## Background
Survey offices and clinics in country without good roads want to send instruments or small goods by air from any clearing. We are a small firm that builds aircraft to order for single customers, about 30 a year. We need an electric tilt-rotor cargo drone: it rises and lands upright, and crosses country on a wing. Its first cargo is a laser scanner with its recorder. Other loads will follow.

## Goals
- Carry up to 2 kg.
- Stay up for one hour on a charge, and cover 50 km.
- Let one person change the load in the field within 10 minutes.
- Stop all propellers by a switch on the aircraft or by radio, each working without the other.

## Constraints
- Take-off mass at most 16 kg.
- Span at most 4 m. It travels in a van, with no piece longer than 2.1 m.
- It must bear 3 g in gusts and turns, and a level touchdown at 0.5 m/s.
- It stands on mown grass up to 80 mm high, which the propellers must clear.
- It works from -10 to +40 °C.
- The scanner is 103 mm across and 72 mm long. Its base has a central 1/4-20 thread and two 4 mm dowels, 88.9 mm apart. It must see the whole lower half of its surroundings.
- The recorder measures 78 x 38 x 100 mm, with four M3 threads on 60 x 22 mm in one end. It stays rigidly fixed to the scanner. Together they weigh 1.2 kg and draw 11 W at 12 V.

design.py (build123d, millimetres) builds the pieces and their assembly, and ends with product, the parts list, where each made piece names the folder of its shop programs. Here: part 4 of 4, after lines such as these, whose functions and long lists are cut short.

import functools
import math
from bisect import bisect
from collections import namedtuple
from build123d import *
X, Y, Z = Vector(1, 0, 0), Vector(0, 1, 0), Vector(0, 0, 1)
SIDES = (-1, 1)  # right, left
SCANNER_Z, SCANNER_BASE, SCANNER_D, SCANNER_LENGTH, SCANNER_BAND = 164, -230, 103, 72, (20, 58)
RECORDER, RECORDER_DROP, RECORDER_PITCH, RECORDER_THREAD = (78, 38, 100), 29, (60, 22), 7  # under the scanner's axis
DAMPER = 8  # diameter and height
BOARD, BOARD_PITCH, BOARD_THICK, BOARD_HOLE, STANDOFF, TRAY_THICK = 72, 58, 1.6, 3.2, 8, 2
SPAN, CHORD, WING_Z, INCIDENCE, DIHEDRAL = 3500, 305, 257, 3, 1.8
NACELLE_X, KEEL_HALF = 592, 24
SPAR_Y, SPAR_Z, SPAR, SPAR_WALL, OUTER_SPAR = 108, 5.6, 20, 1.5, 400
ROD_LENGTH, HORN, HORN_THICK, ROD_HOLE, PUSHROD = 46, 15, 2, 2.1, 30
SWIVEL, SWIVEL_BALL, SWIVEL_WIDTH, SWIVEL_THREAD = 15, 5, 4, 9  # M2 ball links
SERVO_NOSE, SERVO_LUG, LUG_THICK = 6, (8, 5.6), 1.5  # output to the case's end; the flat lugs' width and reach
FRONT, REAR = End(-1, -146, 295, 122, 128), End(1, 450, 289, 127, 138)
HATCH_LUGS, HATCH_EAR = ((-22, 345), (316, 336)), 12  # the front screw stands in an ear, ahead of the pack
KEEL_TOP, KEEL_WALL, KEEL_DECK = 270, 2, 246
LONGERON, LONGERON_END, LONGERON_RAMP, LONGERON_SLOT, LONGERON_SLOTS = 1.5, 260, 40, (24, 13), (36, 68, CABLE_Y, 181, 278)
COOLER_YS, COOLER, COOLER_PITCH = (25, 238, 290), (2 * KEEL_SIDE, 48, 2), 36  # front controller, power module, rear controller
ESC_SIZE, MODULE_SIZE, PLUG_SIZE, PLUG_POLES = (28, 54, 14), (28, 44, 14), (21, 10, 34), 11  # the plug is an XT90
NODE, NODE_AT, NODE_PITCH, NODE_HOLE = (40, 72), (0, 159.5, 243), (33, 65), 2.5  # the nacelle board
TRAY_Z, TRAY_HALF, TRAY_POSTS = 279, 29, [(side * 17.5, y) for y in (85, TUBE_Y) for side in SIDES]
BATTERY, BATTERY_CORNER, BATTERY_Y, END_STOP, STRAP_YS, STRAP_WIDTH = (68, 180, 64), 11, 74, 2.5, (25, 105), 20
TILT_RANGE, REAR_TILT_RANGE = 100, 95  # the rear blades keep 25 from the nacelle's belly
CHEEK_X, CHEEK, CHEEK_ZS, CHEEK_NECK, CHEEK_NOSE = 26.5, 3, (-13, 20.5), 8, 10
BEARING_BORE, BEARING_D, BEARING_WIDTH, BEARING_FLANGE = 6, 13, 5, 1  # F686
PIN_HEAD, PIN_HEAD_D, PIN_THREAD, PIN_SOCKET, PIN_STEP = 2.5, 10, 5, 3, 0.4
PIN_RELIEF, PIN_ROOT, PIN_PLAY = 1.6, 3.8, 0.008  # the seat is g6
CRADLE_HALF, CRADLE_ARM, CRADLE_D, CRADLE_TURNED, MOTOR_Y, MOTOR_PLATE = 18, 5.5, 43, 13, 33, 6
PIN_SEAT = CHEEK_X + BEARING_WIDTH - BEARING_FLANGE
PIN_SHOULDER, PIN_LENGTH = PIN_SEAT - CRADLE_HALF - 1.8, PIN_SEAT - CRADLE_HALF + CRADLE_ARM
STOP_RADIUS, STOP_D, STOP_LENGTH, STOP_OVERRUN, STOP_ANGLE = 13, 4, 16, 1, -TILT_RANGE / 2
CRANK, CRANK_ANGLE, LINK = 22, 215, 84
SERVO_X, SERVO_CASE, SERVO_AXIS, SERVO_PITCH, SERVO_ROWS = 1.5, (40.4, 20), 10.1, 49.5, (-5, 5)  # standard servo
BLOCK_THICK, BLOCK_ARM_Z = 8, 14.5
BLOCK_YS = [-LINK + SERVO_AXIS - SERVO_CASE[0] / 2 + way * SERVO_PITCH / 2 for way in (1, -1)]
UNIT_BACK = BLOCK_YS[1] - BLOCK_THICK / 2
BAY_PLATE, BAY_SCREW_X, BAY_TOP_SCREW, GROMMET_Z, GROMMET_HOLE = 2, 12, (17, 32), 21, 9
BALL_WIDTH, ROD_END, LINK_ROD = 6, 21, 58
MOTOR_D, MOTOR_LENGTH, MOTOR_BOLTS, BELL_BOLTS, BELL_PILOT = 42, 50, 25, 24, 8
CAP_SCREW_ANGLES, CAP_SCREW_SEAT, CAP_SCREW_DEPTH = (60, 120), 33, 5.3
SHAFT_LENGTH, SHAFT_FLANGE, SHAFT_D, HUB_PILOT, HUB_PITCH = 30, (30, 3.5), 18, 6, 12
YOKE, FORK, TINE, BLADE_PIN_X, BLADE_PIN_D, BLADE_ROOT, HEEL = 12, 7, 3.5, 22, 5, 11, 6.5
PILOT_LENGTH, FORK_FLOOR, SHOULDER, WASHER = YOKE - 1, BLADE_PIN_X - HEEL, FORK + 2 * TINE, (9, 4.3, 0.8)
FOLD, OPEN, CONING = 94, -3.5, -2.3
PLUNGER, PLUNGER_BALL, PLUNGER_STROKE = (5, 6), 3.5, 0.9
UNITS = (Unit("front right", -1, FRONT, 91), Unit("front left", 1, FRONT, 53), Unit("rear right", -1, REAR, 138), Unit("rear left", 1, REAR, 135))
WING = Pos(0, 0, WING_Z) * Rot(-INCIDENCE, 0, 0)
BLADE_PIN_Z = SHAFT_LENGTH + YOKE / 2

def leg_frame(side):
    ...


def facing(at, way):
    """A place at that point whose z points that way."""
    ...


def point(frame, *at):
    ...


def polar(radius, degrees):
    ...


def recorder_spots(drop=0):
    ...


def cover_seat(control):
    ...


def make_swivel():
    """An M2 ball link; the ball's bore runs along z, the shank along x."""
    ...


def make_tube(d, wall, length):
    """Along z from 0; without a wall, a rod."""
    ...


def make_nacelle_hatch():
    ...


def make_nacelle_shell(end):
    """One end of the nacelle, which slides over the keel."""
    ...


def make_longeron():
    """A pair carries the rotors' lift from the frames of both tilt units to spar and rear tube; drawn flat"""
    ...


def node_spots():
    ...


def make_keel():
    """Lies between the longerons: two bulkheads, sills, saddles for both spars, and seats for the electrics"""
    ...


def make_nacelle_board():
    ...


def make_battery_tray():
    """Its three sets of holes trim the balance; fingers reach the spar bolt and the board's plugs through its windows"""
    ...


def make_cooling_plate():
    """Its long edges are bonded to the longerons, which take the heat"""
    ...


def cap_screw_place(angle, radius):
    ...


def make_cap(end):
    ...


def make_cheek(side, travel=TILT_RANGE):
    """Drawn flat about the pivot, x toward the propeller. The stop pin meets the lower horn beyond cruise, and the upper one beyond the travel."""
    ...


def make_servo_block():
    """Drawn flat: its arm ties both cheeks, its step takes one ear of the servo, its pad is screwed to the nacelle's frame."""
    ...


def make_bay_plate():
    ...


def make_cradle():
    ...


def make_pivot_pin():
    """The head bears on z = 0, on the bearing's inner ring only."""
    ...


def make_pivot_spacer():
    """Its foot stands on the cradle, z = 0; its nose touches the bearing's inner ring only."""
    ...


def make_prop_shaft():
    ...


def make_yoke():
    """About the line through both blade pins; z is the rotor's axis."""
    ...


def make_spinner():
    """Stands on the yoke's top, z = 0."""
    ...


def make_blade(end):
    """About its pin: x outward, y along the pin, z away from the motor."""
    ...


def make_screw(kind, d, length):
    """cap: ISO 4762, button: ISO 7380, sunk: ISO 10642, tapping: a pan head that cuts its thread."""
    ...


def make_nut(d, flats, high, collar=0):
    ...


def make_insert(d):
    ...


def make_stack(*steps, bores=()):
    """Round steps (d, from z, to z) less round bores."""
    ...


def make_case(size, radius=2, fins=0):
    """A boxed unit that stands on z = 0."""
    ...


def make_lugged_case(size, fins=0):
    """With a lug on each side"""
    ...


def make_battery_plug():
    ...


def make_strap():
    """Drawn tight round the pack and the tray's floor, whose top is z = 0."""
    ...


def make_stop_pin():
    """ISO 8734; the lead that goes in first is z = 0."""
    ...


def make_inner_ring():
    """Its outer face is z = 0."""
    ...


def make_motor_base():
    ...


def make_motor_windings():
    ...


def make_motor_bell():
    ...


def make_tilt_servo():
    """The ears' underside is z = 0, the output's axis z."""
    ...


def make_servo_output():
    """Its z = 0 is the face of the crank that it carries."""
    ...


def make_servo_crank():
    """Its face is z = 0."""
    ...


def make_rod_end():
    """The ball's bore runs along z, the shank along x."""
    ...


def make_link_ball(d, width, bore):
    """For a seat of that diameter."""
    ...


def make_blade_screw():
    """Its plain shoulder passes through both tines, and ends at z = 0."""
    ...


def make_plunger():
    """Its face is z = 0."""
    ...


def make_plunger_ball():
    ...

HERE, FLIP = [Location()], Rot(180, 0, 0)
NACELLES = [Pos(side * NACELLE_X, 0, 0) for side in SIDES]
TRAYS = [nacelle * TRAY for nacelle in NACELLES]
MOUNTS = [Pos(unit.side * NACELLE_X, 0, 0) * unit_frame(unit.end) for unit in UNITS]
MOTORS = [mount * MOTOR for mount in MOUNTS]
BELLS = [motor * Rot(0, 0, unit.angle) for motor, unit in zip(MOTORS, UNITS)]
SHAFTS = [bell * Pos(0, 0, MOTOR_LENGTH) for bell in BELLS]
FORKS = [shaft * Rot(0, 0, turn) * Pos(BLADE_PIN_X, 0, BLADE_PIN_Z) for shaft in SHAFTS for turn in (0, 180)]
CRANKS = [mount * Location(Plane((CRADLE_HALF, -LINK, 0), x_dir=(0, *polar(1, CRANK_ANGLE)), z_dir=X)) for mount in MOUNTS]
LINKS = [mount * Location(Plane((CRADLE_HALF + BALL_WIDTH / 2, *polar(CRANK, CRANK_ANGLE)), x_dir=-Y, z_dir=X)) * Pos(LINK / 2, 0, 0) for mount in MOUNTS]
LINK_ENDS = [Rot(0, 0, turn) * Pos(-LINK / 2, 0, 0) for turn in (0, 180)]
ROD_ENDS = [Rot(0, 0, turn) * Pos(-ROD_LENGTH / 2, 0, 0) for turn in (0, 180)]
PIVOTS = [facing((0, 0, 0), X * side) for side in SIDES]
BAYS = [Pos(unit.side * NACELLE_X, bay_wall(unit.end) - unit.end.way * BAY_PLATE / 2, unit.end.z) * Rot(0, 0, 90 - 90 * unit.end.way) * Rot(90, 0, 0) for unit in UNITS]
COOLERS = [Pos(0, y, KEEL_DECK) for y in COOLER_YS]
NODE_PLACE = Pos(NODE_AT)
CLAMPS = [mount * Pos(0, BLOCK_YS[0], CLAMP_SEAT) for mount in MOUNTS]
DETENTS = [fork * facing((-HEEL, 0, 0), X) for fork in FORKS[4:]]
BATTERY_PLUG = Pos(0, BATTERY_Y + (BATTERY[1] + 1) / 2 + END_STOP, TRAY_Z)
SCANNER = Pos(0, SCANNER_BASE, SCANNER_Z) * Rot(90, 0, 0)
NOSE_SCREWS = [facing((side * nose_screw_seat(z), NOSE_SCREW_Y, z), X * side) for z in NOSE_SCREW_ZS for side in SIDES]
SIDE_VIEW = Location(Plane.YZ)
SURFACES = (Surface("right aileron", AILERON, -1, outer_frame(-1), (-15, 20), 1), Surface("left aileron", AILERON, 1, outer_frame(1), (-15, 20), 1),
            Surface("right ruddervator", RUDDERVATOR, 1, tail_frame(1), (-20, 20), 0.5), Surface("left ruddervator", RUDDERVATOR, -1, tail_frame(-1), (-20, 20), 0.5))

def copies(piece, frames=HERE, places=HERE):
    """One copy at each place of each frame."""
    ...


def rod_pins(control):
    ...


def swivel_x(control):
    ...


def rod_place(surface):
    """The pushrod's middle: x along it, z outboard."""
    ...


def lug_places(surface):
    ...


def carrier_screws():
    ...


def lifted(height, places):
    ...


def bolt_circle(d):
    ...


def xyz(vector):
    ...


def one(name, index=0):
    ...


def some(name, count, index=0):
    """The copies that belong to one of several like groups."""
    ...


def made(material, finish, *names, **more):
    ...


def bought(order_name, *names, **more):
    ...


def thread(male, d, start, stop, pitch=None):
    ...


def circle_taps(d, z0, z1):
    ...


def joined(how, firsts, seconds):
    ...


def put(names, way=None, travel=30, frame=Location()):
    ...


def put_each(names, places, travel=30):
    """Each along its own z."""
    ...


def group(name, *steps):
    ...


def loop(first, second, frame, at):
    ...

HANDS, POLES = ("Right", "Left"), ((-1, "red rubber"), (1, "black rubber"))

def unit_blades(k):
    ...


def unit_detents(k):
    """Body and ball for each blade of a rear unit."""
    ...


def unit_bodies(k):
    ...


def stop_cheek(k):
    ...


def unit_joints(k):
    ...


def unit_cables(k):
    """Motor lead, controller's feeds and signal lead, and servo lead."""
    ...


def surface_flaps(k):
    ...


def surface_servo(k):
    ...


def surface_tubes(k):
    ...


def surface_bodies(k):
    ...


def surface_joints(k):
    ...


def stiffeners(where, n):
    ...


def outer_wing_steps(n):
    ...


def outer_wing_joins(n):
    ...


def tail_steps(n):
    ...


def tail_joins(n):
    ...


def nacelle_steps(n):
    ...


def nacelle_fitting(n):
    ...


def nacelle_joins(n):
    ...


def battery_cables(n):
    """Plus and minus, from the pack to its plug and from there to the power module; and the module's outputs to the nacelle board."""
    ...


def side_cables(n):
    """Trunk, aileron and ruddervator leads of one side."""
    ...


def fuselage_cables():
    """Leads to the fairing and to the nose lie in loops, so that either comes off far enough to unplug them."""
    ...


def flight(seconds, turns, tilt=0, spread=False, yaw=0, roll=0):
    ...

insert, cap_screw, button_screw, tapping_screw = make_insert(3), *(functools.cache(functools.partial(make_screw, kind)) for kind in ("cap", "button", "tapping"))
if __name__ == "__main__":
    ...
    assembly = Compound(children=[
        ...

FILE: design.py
        *copies(tapping_screw(2.2, 6.5), [place for s in SURFACES for place in lug_places(s)]),  # Lug screw
        *copies(make_stack((2, -PUSHROD, 0)), map(rod_place, SURFACES), [facing((PUSHROD / 2, 0, 0), X)]),  # Pushrod
        *copies(make_swivel(), map(rod_place, SURFACES), ROD_ENDS),  # Swivel
        *copies(make_link_ball(SWIVEL_BALL, SWIVEL_WIDTH, 2), map(rod_place, SURFACES), ROD_ENDS),  # Swivel ball
        *copies(cap_screw(2, 10), map(rod_place, SURFACES), lifted(SWIVEL_WIDTH / 2, ROD_ENDS)),  # Swivel screw
        *copies(make_nut(2, 4, 1.6, 0.6), map(rod_place, SURFACES), [end * FLIP for end in lifted(-SWIVEL_WIDTH / 2 - HORN_THICK, ROD_ENDS)]),  # Swivel nut
        *copies(tapping_screw(2.2, 6.5), [s.frame * Pos(s.hand * x, y, cover_seat(s.control) + 1.5) for s in SURFACES for x, y in s.control.screws]),  # Cover screw

        *copies(make_nacelle_shell(FRONT), NACELLES),  # Front nacelle shell
        *copies(make_nacelle_shell(REAR), NACELLES),  # Rear nacelle shell
        *copies(make_keel(), NACELLES),  # Keel
        *copies(make_longeron(), NACELLES, [Pos(x, 0, 0) * SIDE_VIEW for x in (-KEEL_HALF, KEEL_HALF - LONGERON)]),  # Longeron
        *copies(make_insert(4), NACELLES, [WING * Pos(0, SPAR_Y, SPAR_Z - SPAR / 2)]),  # Spar insert
        *copies(cap_screw(4, 25), NACELLES, [WING * Pos(0, SPAR_Y, SPAR_Z + SPAR / 2)]),  # Spar bolt
        *copies(make_cooling_plate(), NACELLES, COOLERS),  # Cooling plate
        *copies(tapping_screw(2.9, 9.5), NACELLES, [plate * Pos(side * COOLER_PITCH / 2, 0, COOLER[2] + LUG_THICK) for plate in COOLERS for side in SIDES]),  # Cooling plate screw
        *copies(make_lugged_case(ESC_SIZE, fins=7), lifted(COOLER[2], [nacelle * plate for plate in COOLERS[::2] for nacelle in NACELLES])),  # Motor controller
        *copies(make_lugged_case(MODULE_SIZE), NACELLES, lifted(COOLER[2], COOLERS[1:2])),  # Power module
        *copies(make_nacelle_board(), NACELLES, [NODE_PLACE]),  # Nacelle board
        *copies(tapping_screw(2.2, 6.5), NACELLES, [Pos(x, y, NODE_AT[2] + BOARD_THICK) for x, y in node_spots()]),  # Node screw
        *copies(insert, TRAYS, [Pos(x, y, KEEL_TOP) for x, y in TRAY_POSTS]),  # Tray insert
        *copies(make_battery_tray(), TRAYS),  # Battery tray
        *copies(cap_screw(3, 8), TRAYS, [Pos(x, y, KEEL_TOP + 3) for x, y in TRAY_POSTS]),  # Tray screw
        *copies(make_case(BATTERY, BATTERY_CORNER), TRAYS, [Pos(0, BATTERY_Y, TRAY_Z)]),  # Battery
        *copies(make_battery_plug(), TRAYS, [BATTERY_PLUG]),  # Battery plug
        *copies(make_strap(), TRAYS, [Pos(0, y, TRAY_Z) for y in STRAP_YS]),  # Battery strap
        *copies(make_nacelle_hatch(), NACELLES),  # Nacelle hatch
        *copies(insert, NACELLES, [Pos(0, y, top) for y, top in HATCH_LUGS]),  # Hatch insert
        *copies(cap_screw(3, 8), NACELLES, [Pos(0, y, top + 3) for y, top in HATCH_LUGS]),  # Hatch screw

        *copies(make_cheek(-1), MOUNTS[:2], [Pos(-CHEEK_X - CHEEK, 0, 0) * SIDE_VIEW]),  # Stop cheek
        *copies(make_cheek(-1, REAR_TILT_RANGE), MOUNTS[2:], [Pos(-CHEEK_X - CHEEK, 0, 0) * SIDE_VIEW]),  # Rear stop cheek
        *copies(make_cheek(1), MOUNTS, [Pos(CHEEK_X, 0, 0) * SIDE_VIEW]),  # Link cheek
        *copies(make_servo_block(), MOUNTS, [Pos(0, y + BLOCK_THICK / 2, 0) * Rot(90, 0, 0) for y in BLOCK_YS]),  # Servo block
        *copies(make_screw("sunk", 3, 10), MOUNTS, [Pos(0, y, BLOCK_ARM_Z) * pivot * Pos(0, 0, CHEEK_X + CHEEK) for pivot in PIVOTS for y in BLOCK_YS]),  # Cheek screw
        *copies(make_stack((15, -BEARING_FLANGE, 0), (BEARING_D, 0, BEARING_WIDTH - BEARING_FLANGE), bores=[(8.5, -5, 5)]), MOUNTS, lifted(CHEEK_X, PIVOTS)),  # Bearing outer ring
        *copies(make_inner_ring(), MOUNTS, lifted(PIN_SEAT, PIVOTS)),  # Bearing inner ring
        *copies(make_pivot_spacer(), MOUNTS, lifted(CRADLE_HALF, PIVOTS)),  # Pivot spacer
        *copies(make_pivot_pin(), MOUNTS, lifted(PIN_SEAT, PIVOTS)),  # Pivot pin
        *copies(make_cradle(), MOUNTS),  # Cradle
        *copies(make_stop_pin(), MOUNTS, [facing((CRADLE_ARM - CRADLE_HALF, *polar(STOP_RADIUS, STOP_ANGLE)), -X)]),  # Stop pin
        *copies(make_tilt_servo(), MOUNTS, [Pos(SERVO_X, -LINK, 0) * SIDE_VIEW]),  # Tilt servo
        *copies(make_servo_output(), CRANKS),  # Tilt servo output
        *copies(cap_screw(3, 8), MOUNTS, [facing((SERVO_X + 2.5, y, z), X) for y in BLOCK_YS for z in SERVO_ROWS]),  # Servo screw
        *copies(make_servo_crank(), CRANKS),  # Servo crank
        *copies(button_screw(3, 6), CRANKS),  # Crank screw
        *copies(make_rod_end(), LINKS, LINK_ENDS),  # Rod end
        *copies(make_link_ball(8, BALL_WIDTH, 3), LINKS, LINK_ENDS),  # Rod end ball
        *copies(make_nut(3, 5.5, 2.4), LINKS, [end * Location(Plane.YZ.offset(ROD_END)) for end in LINK_ENDS]),  # Link nut
        *copies(make_stack((3, -LINK_ROD, 0)), LINKS, [facing((LINK_ROD / 2, 0, 0), X)]),  # Link rod
        *copies(button_screw(3, 10), LINKS, lifted(BALL_WIDTH / 2, LINK_ENDS)),  # Ball screw
        *copies(make_bay_plate(), lifted(-BAY_PLATE / 2, BAYS)),  # Bay plate
        *copies(make_stack((GROMMET_HOLE, -1, 1), (12, -2.5, -1), (12, 1, 2.5), bores=[(6.2, -3, 3)]), BAYS[2:], [Pos(0, GROMMET_Z, 0)]),  # Grommet
        *copies(insert, lifted(-BAY_PLATE / 2, BAYS), [Pos(side * BAY_TOP_SCREW[0], BAY_TOP_SCREW[1]) for side in SIDES]),  # Bay insert
        *copies(button_screw(3, 8), lifted(BAY_PLATE / 2, BAYS), [Pos(side * BAY_TOP_SCREW[0], BAY_TOP_SCREW[1]) for side in SIDES]),  # Bay screw
        *copies(button_screw(3, 8), MOUNTS, [facing((side * BAY_SCREW_X, UNIT_BACK - BAY_PLATE, BLOCK_ARM_Z), -Y) for side in SIDES]),  # Unit screw
        *copies(cap_screw(4, 16), CLAMPS),  # Clamp screw
        *copies(make_cap(FRONT), NACELLES),  # Front cap
        *copies(make_cap(REAR), NACELLES),  # Rear cap
        *copies(cap_screw(2.5, 16), MOUNTS, [cap_screw_place(angle, CAP_SCREW_SEAT) for angle in CAP_SCREW_ANGLES]),  # Cap screw

        *copies(make_motor_base(), MOTORS),  # Motor base
        *copies(make_motor_windings(), MOTORS),  # Motor windings
        *copies(make_motor_bell(), BELLS),  # Motor bell
        *copies(cap_screw(3, 10), MOTORS, [spot * Pos(0, 0, -MOTOR_PLATE) * FLIP for spot in bolt_circle(MOTOR_BOLTS)]),  # Motor screw
        *copies(make_prop_shaft(), SHAFTS),  # Propeller shaft
        *copies(cap_screw(3, 8), SHAFTS, lifted(SHAFT_FLANGE[1], bolt_circle(BELL_BOLTS))),  # Shaft screw
        *copies(make_yoke(), lifted(BLADE_PIN_Z, SHAFTS)),  # Yoke
        *copies(cap_screw(3, 18), SHAFTS, [Pos(side * HUB_PITCH / 2, 0, SHAFT_LENGTH + YOKE) for side in SIDES]),  # Yoke screw
        *copies(make_blade(FRONT), FORKS[:4]),  # Front blade
        *copies(make_blade(REAR), FORKS[4:], [Rot(0, -FOLD, 0)]),  # Rear blade
        *copies(make_plunger(), DETENTS),  # Plunger
        *copies(make_plunger_ball(), lifted(PLUNGER_STROKE - PLUNGER_BALL / 2, DETENTS)),  # Plunger ball
        *copies(make_blade_screw(), FORKS, [facing((0, -SHOULDER / 2, 0), Y)]),  # Blade screw
        *copies(make_tube(WASHER[0], (WASHER[0] - WASHER[1]) / 2, WASHER[2]), FORKS, [facing((0, -SHOULDER / 2, 0), -Y)]),  # Blade washer
        *copies(make_nut(4, 7, 3.2, 1.8), FORKS, [facing((0, -SHOULDER / 2 - WASHER[2], 0), -Y)]),  # Blade nut
        *copies(make_spinner(), lifted(SHAFT_LENGTH + YOKE, SHAFTS[:2])),  # Spinner
        *copies(cap_screw(3, 12), lifted(SHAFT_LENGTH + YOKE + 5, SHAFTS[:2])),  # Spinner screw
    ])

    halves, inner_skins = ["Left fuselage half-1", "Right fuselage half-1"], ["Upper inner skin-1", "Lower inner skin-1"]
    frames, wing_frames = ["Nose ring-1", "Front fairing lug-1", "Rear fairing lug-1"], ["Front wing frame-1", "Rear wing frame-1"]
    inner_ribs, bolt_ribs, four, both = some("Inner rib", 8), some("Bolt rib", 2), range(4), range(2)
    motor, tilt_servo = "brushless outrunner motor 3530, 190 KV, 44 V, 1.3 kW", "brushless servo, standard size, IP67, steel gears, 7.4 V, 4.5 N m"
    bearing, rod_end = "flanged ball bearing F686-2RS, 6 x 13 x 5", "steel ball link, bore 3, M3 shank"
    scanner, swivel = "laser scanner, 16 channels, 12 V 8 W", "ball link with a brass ball, bore 2, M2 self-locking shank"
    plunger = "press-fit ball plunger 5 x 6, stainless, 6 to 12 N"
    damper_threads = [thread(True, 3, (0, 0, 0), (0, 0, -6)), thread(False, 3, (0, 0, DAMPER), (0, 0, DAMPER - 4.5))]

    def left_and_right(*names):
        return [f"{side} {name}" for name in names for side in HANDS]

    product = {
        "name": "Tilt-rotor VTOL cargo drone",
        "yearly": 30,
        "pieces": {
            **made("ASA", "white paint", "Upper inner skin", "Lower inner skin", *left_and_right("fuselage half", "upper wing skin", "lower wing skin")),
            **made("PA12", "white paint", "Nose", "Wing fairing", "Gear frame", "Tail cone", "Front nacelle shell", "Rear nacelle shell", "Nacelle hatch", "Front cap", "Rear cap",
                   *left_and_right("leg", "wing tip", "tail panel", "tail tip", "inboard aileron", "outboard aileron", "ruddervator", "wing servo cover", "tail servo cover")),
            **made("PA12", "black paint", "Window liner", "Spinner"),
            **made("PA12", "grey plastic", "Nose ring", "Front wing frame", "Rear wing frame", "Front fairing lug", "Rear fairing lug", "Boom carrier", "Bolt rib", "Keel",
                   "Spar wedge", "Battery tray", "Belly splice", "Boom splice", "Inner nose strip", *left_and_right("root rib", "servo box", *(f"nose strip {letter}" for letter in "ABC"))),
            **made("foam", "white plastic", *(f"{where} stiffener {letter}" for where in ("Inner", "Outer") for letter in "ABCDE")),
            **made("plywood", "plywood", "Radio shelf", "Inner rib", "Inboard web", "Outboard web", *(f"Outer rib {letter}" for letter in "ABCDEFG")),
            **made("aluminium 6061-T6", "aluminium", "Outer spar", "Rear tube", "Wing dowel", "Scanner plate", "Avionics tray", "Cooling plate",
                   "Bay plate", "Servo block"),
            **made("aluminium 6061-T6", "black paint", "Probe cone"),
            **made("aluminium 7075-T6", "aluminium", "Inner spar", "Longeron", "Joiner", "Blade spar", "Tail spar", "Stop cheek", "Rear stop cheek", "Link cheek",
                   "Pivot spacer", "Propeller shaft"),
            **made("aluminium 7075-T6", "black paint", "Yoke"),
            **made("aluminium 7075-T6", "aluminium", "Cradle", threads=[thread(False, PIN_THREAD, X * side * CRADLE_HALF, X * side * (CRADLE_HALF - CRADLE_ARM)) for side in SIDES]),
            **made("stainless steel 303", "stainless steel", "Pivot pin", threads=[thread(True, PIN_THREAD, Z * -(PIN_SHOULDER + PIN_RELIEF), Z * -PIN_LENGTH)]),
            **made("stainless steel 304", "stainless steel", "Hinge tube", "Guide tube", "Hinge bush"),
            **made("stainless spring steel 301", "stainless steel", "Aileron hinge wire", "Tail hinge wire"),
            **made("phenolic laminate", "black plastic", "Horn"),
            **made("FR4", "green plastic", "Autopilot board", "Nacelle board"),

            **bought("ISO4762 M2x10", "Swivel screw"),
            **bought("ISO4762 M2.5x16", "Cap screw"),
            **bought("ISO4762 M3x6", "Board screw", "Damper screw"),
            **bought("ISO4762 M3x8", "Fairing screw", "Nose screw", "Tray screw", "Hatch screw", "Servo screw", "Shaft screw"),
            **bought("ISO4762 M3x10", "Motor screw"),
            **bought("ISO4762 M3x12", "Spinner screw"),
            **bought("ISO4762 M3x18", "Yoke screw"),
            **bought("ISO4762 M4x16", "Clamp screw"),
            **bought("ISO4762 M4x25", "Spar bolt"),
            **bought("ISO4762 M4x65", "Leg bolt"),
            **bought("ISO4762 M5x30", "Front wing bolt"),
            **bought("ISO4762 M5x16", "Rear wing bolt"),
            **bought("ISO7380 M3x6", "Crank screw"),
            **bought("ISO7380 M3x8", "Bay screw", "Unit screw"),
            **bought("ISO7380 M3x10", "Ball screw"),
            **bought("ISO10642 M3x8", "Recorder screw"),
            **bought("ISO10642 M3x10", "Cheek screw"),
            **bought("TAPPING 2.2x6.5", "Carrier screw", "Cover screw", "Lug screw", "Node screw"),
            **bought("TAPPING 2.9x9.5", "Shelf screw", "Cooling plate screw"),
            **bought("INSERT M3x5", "Fairing insert", "Avionics insert", "Nose insert", "Scanner insert", "Tray insert", "Hatch insert", "Bay insert"),
            **bought("INSERT M4x6", "Spar insert", "Leg insert"),
            **bought("INSERT M5x8", "Wing insert"),
            **bought("ISO4032 M3", "Link nut"),
            **bought("ISO10511 M2", "Swivel nut"),
            **bought("ISO10511 M4", "Blade nut"),
            **bought("ISO7089 M4", "Blade washer"),
            **bought("ISO4035 M8x0.75", "Switch nut"),
            **bought("ISO4035 M10", "Probe nut"),
            **bought("hardened dowel pin 4 m6 x 16, steel, ISO 8734", "Stop pin", material="hardened steel, 60 HRC", finish="ground steel", grams=1.6),
            **bought(f"ROD M3x{LINK_ROD}", "Link rod"),
            **bought(f"ROD M2x{PUSHROD}", "Pushrod"),
            **bought("FOOT 10x3", "Tail skid"),
            **bought("socket cap screw 1/4-20 x 3/8", "Scanner screw", material="steel", finish="steel", grams=5, threads=[thread(True, 6.35, (0, 0, 0), (0, 0, -9.5), 1.27)]),
            **bought("shoulder screw 5 x 14, M4, 12.9", "Blade screw", material="steel", finish="blackened steel", grams=4.6, threads=[thread(True, 4, (0, 0, -1.5), (0, 0, -8))]),
            **bought(plunger, "Plunger", material="stainless steel", finish="stainless steel", grams=0.5),
            **bought(plunger, "Plunger ball", material="hardened steel", finish="hardened steel", grams=0.18),
            **bought("brass board pillar M3 x 8 with a 6 mm stud", "Standoff", material="brass", finish="brass", grams=1.7,
                     threads=[thread(True, 3, (0, 0, 0), (0, 0, -6)), thread(False, 3, (0, 0, STANDOFF), (0, 0, STANDOFF - 6))]),
            **bought("rubber buffer mount 8 x 8 M3, stud 6 mm and tapped hole", "Scanner damper", material="rubber", finish="black rubber", grams=1.5, threads=damper_threads),
            **bought("silicone gel mount 8 x 8 M3, 1 N/mm, stud 6 mm and tapped hole", "Avionics damper", material="silicone", finish="white rubber", grams=1.5, threads=damper_threads),
            **bought(swivel, "Swivel", material="PA6", finish="white plastic", grams=0.2, threads=[thread(False, 2, (SWIVEL, 0, 0), (SWIVEL - SWIVEL_THREAD, 0, 0))]),
            **bought(swivel, "Swivel ball", material="brass", finish="brass", grams=0.4),
            **bought("hook-and-loop battery strap 20 x 300", "Battery strap", material="webbing", finish="black fabric", grams=5, flexible=True),
            **bought("XT90-S anti-spark plug and socket, 90 A", "Battery plug", material="PA6", finish="yellow plastic", grams=15),
            **bought("pitot-static probe 6 x 134 with drain and two hose barbs", "Probe tube", material="stainless steel", finish="stainless steel", grams=14),
            **bought("cable grommet for a 9 mm hole in 2 mm sheet", "Grommet", material="rubber", finish="black rubber", grams=0.3),
            **bought(bearing, "Bearing outer ring", material="steel", finish="steel", grams=2),
            **bought(bearing, "Bearing inner ring", material="steel", finish="steel", grams=1),
            **bought(rod_end, "Rod end", material="steel", finish="zinc steel", grams=4.5, threads=[thread(False, 3, (ROD_END, 0, 0), (ROD_END - 10, 0, 0))]),
            **bought(rod_end, "Rod end ball", material="steel", finish="chrome", grams=1.5),
            **bought(motor, "Motor base", material="aluminium", finish="black paint", grams=35, threads=circle_taps(MOTOR_BOLTS, 0, 5.5)),
            **bought(motor, "Motor windings", material="copper", finish="copper", grams=150),
            **bought(motor, "Motor bell", material="steel", finish="blackened steel", grams=95, threads=circle_taps(BELL_BOLTS, MOTOR_LENGTH, MOTOR_LENGTH - 5.5)),
            **bought(tilt_servo, "Tilt servo", material="aluminium", finish="black paint", grams=79),
            **bought(tilt_servo, "Tilt servo output", material="steel", finish="steel", grams=0.8, threads=[thread(False, 3, (0, 0, -1.1), (0, 0, -6.9))]),
            **bought("servo arm, aluminium, 25 teeth, 22 mm, M3", "Servo crank", material="aluminium", finish="red paint", grams=3,
                     threads=[thread(False, 3, (CRANK, 0, 0), (CRANK, 0, -4))]),
            **bought("wing servo 10 mm, metal gears, 7.4 V, 1 N m", "Wing servo", material="aluminium", finish="black paint", grams=27),
            **bought("wing servo 10 mm, metal gears, 7.4 V, 1 N m", "Wing servo arm", material="PA6", finish="white plastic", grams=1),
            **bought("wing servo 8 mm, metal gears, 7.4 V, 0.5 N m", "Tail servo", material="aluminium", finish="black paint", grams=10),
            **bought("wing servo 8 mm, metal gears, 7.4 V, 0.5 N m", "Tail servo arm", material="PA6", finish="white plastic", grams=1),
            **bought("carbon propeller blade 17.5 x 8, counter-clockwise", "Front blade", material="carbon fibre", finish="white paint", grams=24),
            **bought("carbon folding pusher blade 19.5 x 7 with detent root, counter-clockwise", "Rear blade", material="carbon fibre", finish="black plastic", grams=24),
            **bought("potted brushless speed controller 44 V 60 A, pulse input, with brake and telemetry", "Motor controller", material="aluminium", finish="black paint", grams=60),
            **bought("sealed power module 44 V 80 A with two 40 A fuses and current sensor, outputs 7.4 V 15 A and 12 V 3 A", "Power module", material="aluminium", finish="blue paint", grams=65),
            **bought("splash-proof lithium-ion battery pack 12S 44 V 335 Wh with protection and thermistor", "Battery", material="PVC", finish="dark blue plastic", grams=1700),
            **bought(scanner, "Scanner", material="aluminium", finish="black paint", grams=790, threads=[thread(False, 6.35, (0, 0, 0), (0, 0, 8), 1.27)]),
            **bought(scanner, "Scanner window", material="PC", finish="gold", grams=40),
            **bought("survey recorder with inertial unit, 12 V 3 W", "Recorder", material="aluminium", finish="black paint", grams=350,
                     threads=[thread(False, 3, (*spot, 0), (*spot, -RECORDER_THREAD)) for spot in recorder_spots()]),
            **bought("differential pressure sensor 5 V 0.05 W", "Pressure sensor", material="ABS", finish="black plastic", grams=4),
            **bought("laser range sensor 5 V 0.4 W", "Range sensor", material="ABS", finish="black plastic", grams=10),
            **bought("telemetry modem 868 MHz, 5 V 4 W", "Telemetry modem", material="aluminium", finish="aluminium", grams=25),
            **bought("control receiver 2.4 GHz, 5 V 0.5 W", "Control receiver", material="ABS", finish="black plastic", grams=8),
            **bought("dipole aerial 868 MHz", "Aerial", material="ABS", finish="black plastic", grams=5),
            **bought("compass module 5 V 0.05 W", "Compass", material="ABS", finish="black plastic", grams=4),
            **bought("satellite receiver with patch aerial 5 V 0.4 W", "Satellite receiver", material="ABS", finish="black plastic", grams=24),
            **bought("panel push button 8 mm, latching, 1 A", "Arming switch", material="stainless steel", finish="stainless steel", grams=5,
                     threads=[thread(True, 8, (0, 0, 0), (0, 0, -10), 0.75)])},
        "bodies": {"airframe": halves, **{name: body for k in four for name, body in (unit_bodies(k) | surface_bodies(k)).items()}},
        # Threaded inserts are melted in and hold by their knurls
        # Radios and sensors sit on double-sided tape, and peel off for changing
        # The wing's skins are fast to its spars at the bolt ribs and root ribs only; the plywood ribs slide on them, so that heat and frost strain nothing
        # The battery straps close by hook and loop round pack and tray
        "joins": [
            *joined("glue", halves, [*frames, *wing_frames, "Gear frame-1", "Belly splice-1", "Boom carrier-1", "Boom splice-1", "Tail cone-1"]), [*halves, "glue"],
            *joined("glue", "Belly splice-1", wing_frames), ["Boom splice-1", "Tail cone-1", "glue"], ["Tail skid-1", "Tail cone-1", "glue"], ["Nose-1", "Nose ring-1", "snap"],
            *joined("press", "Gear frame-1", some("Avionics insert", 4) + some("Leg insert", 2)), *joined("press", "Nose-1", some("Nose insert", 4) + some("Scanner insert", 4)),
            *(join for n, end in enumerate(("Front", "Rear")) for join in (
                *joined("press", f"{end} wing frame-1", some("Wing insert", 2, n)), [f"{end} fairing lug-1", one("Fairing insert", n), "press"])),
            ["Range sensor-1", "Gear frame-1", "glue"], ["Satellite receiver-1", "Wing fairing-1", "glue"], ["Pressure sensor-1", "Scanner plate-1", "glue"],
            *joined("glue", "Radio shelf-1", ["Telemetry modem-1", "Control receiver-1"]), *joined("glue", "Boom carrier-1", ["Aerial-1", "Compass-1"]),
            ["Window liner-1", "Nose-1", "glue"], ["Probe tube-1", "Probe cone-1", "glue"],
            *joined("glue", ["Inner spar-1", "Rear tube-1"], bolt_ribs), [*inner_skins, "glue"],
            *joined("glue", inner_skins, [*inner_ribs, *bolt_ribs, *stiffeners("Inner", 0), *stiffeners("Inner", 1), *some("Inner nose strip", 4)]),
            *(join for n in both for join in outer_wing_joins(n) + tail_joins(n) + nacelle_joins(n)),
            *(join for k in four for join in (
                [one("Horn", k), surface_flaps(k)[0], "glue"], *([tube, flap, "glue"] for tube, flap in zip(surface_tubes(k), surface_flaps(k))),
                [one("Stop pin", k), one("Cradle", k), "press"], *([body, one("Yoke", k), "press"] for body, _ in unit_detents(k)),
                [stop_cheek(k), one("Bearing outer ring", 2 * k), "press"], [one("Link cheek", k), one("Bearing outer ring", 2 * k + 1), "press"]))],
        "joints": [joint for k in four for joint in unit_joints(k)] + [joint for k in four for joint in surface_joints(k)],
        "loops": [*(loop(f"{unit.name} link", f"{unit.name} tilt", mount, (CRADLE_HALF + BALL_WIDTH / 2, *polar(CRANK, CRANK_ANGLE))) for unit, mount in zip(UNITS, MOUNTS)),
                  *(loop(f"{s.name} rod", s.name, s.frame, (s.hand * swivel_x(s.control), *rod_pins(s.control)[1])) for s in SURFACES)],
        # Spin opens the rear blades and the airflow folds them. The stop pins meet the cheeks' horns one degree beyond either end of each unit's range.
        "stops": [{"joint": f"{UNITS[k].name} blade {n + 1}", "at": at, "between": [blade, one("Yoke", k)]} for k in (2, 3) for n, blade in enumerate(unit_blades(k)) for at in (0, FOLD - OPEN)],
        "followers": [{"joint": f"{UNITS[k].name} detent {n + 1}", "between": [ball, unit_blades(k)[n]], "toward": -1} for k in four for n, (_, ball) in enumerate(unit_detents(k))],
        # Tilt and surface servos turn cranks, which drive the joints named through parallelogram links, one to one
        "drives": [
            *({"joint": f"{UNITS[k].name} tilt", "by": [one("Tilt servo", k), one("Tilt servo output", k)], "rated": 1.5, "peak": 4.5, "speed": 400} for k in four),
            *({"joint": f"{UNITS[k].name} rotor", "by": [one("Motor base", k), one("Motor bell", k)], "rated": 0.9, "peak": 1.5, "speed": 7200 * 6} for k in four),
            *({"joint": s.name, "by": surface_servo(k), "rated": s.torque / 3, "peak": s.torque, "speed": 400} for k, s in enumerate(SURFACES))],
        "tools": [{"on": "Scanner plate-1", "at": xyz(point(SCANNER, 0, 0, SCANNER_LENGTH / 2)), "payload_kg": 2}],  # the nose's rating; scanner and recorder take 1.2 kg of it
        "balances": True,
        # Rails, in each nacelle: 44 V, 62 A peak, from its pack through 10 AWG leads and the 90 A anti-spark plug to the power module; from there 7.4 V, 15 A and 12 V, 3 A to the nacelle board.
        # 44 V: a 40 A fuse and a red and a black 12 AWG lead for each 60 A controller; a sleeved loop (three 16 AWG, 30 A peak) from there over the pivot to its sensorless motor, which it also brakes.
        # Against rain, the nacelle boards are lacquered and their plugs filled with silicone grease.
        # The nacelle board is a node on the CAN bus, and ends it. It makes the pulses for both controllers, both tilt servos (7.4 V, fused at 5 A each) and the aileron servo (fused at 2 A),
        # and reads the pack's current and voltage; the servos' own sensors are the encoders.
        # Trunks, with latching 5 A plugs: 12 V (fused at 3 A), 7.4 V (4 A), return, CAN and the arming line, from each nacelle board to the autopilot, which joins both sides through diodes.
        # On the autopilot: pulses and 7.4 V, fused at 1.5 A, to each ruddervator servo; 12 V, fused at 2 A, to the recorder and on to the scanner (11 W together);
        # 5 V, 2 A, through a fuse each to modem, receivers, compass, range and pressure sensors; 3.3 V for itself and the arming line, from a converter of its own.
        # Stop: without the arming line, gates on the nacelle boards block the controllers' pulses. The arming switch opens that line, and the radio's kill command grounds it.
        # The clear hoses bring pitot and static pressure from the probe. Each surface servo has a plug in its pocket, on a lead that is laid before the shells are closed.
        "cables": [*(lead for k in four for lead in unit_cables(k)), *(lead for n in both for lead in battery_cables(n) + side_cables(n)), *fuselage_cables()],

        # Screws and pivot pins without a self-locking nut go into their metal threads with thread locker
        "order": [
            group("avionics", put("Gear frame-1"), put(some("Leg insert", 2), Y, 10), put(some("Avionics insert", 4), Z), put(some("Avionics damper", 4), Z), put("Avionics tray-1", Z), put(some("Standoff", 4), Z),
                  put("Autopilot board-1", Z), put(some("Board screw", 4), Z), put("Range sensor-1", Z, 70)),
            group("carrier", put("Boom carrier-1"), put("Aerial-1", Z), {"put": ["Compass-1"], "path": [[0, 0, 6], [60, 0, 0]]}),
            group("wing frames", put("Belly splice-1"), put(wing_frames, Z)), group("tail end", put("Tail cone-1"), put("Boom splice-1", -Y)),
            put(halves[0]), *(put(f"@{name}", -X, 120) for name in ("avionics", "wing frames", "carrier", "tail end")), put(frames, -X, 120),
            put(some("Wing insert", 4), Z, 80, WING), put(some("Fairing insert", 2), Z, 60), put("Radio shelf-1", -X, 150), put(some("Shelf screw", 4), Z, 180),
            put(["Telemetry modem-1", "Control receiver-1"], Z, 180), put(halves[1], -X, 120), *put_each(some("Carrier screw", 12), carrier_screws()),
            *(put(f"{HANDS[n]} leg-1", X * side, 40, leg_frame(side)) for n, side in enumerate(SIDES)), put(some("Leg bolt", 2), -Y, 130), put("Tail skid-1", -Z),
            *tail_steps(0), *tail_steps(1),
            group("inner wing", put("Inner spar-1"), *(put(rib, X * side, 640) for n, side in enumerate(SIDES) for rib in (bolt_ribs[n], *some("Inner rib", 4, n))),
                  put("Rear tube-1", X, 1250), put(stiffeners("Inner", 0) + stiffeners("Inner", 1), Z, 40, WING), put(inner_skins[1], -Z, 40, WING),
                  *(put(strip, Z, 30, WING) for strip in some("Inner nose strip", 4)), put(inner_skins[0], Z, 40, WING)),
            put("@inner wing", Z, 100, WING), put(some("Front wing bolt", 2) + some("Rear wing bolt", 2), Z, 80, WING),
            group("fairing", put("Wing fairing-1"), put("Arming switch-1", Z), put("Switch nut-1", -Z, 70), put("Satellite receiver-1", -Z, 70)),
            put("@fairing", Z, 80), put(some("Fairing screw", 2), Z),
            *(step for n in both for step in outer_wing_steps(n) + nacelle_steps(n) + nacelle_fitting(n)),
            group("scanner", put("Scanner plate-1"), put("Recorder-1", Y), put(some("Recorder screw", 4), -Y), put(["Scanner-1", "Scanner window-1"], -Y),
                  put("Scanner screw-1", Y, 120), put("Pressure sensor-1", Y)),
            group("nose", put("Nose-1"), *put_each(some("Nose insert", 4), NOSE_SCREWS), put(some("Scanner insert", 4), Y, 170), put("Window liner-1", -Z, 120),
                  put("Probe cone-1", -Y), put("Probe nut-1", Y, 380), put("Probe tube-1", -Y, 100), put(some("Scanner damper", 4), Y, 170), put("@scanner", Y, 240),
                  put(some("Damper screw", 4), Y, 170)),
            put("@nose", -Y, 50), *put_each(some("Nose screw", 4), NOSE_SCREWS)],
        # It starts, lands and is parked with its units in hover position; the detents then hold the stopped rear blades level, 100 above the ground.
        # Out of its case, the rear blades are clicked open by hand, along the span, before the units tilt.
        "show": [flight(0.5, (1, 0), roll=15), flight(0.6, (3, 0), roll=-15), flight(0.5, (4, 1), 0, True), flight(1.4, (8, 5), 90, True), flight(0.5, (9, 6), 90, True, yaw=1),
                 flight(0.7, (11, 8), 90, True, yaw=-1), flight(1.4, (15, 12), 0, True), flight(0.5, (16, 13))],
        "spec": {"grams": 14000, "size": [SPAN, None, None], "volts": 44, "run_hours": 1}}
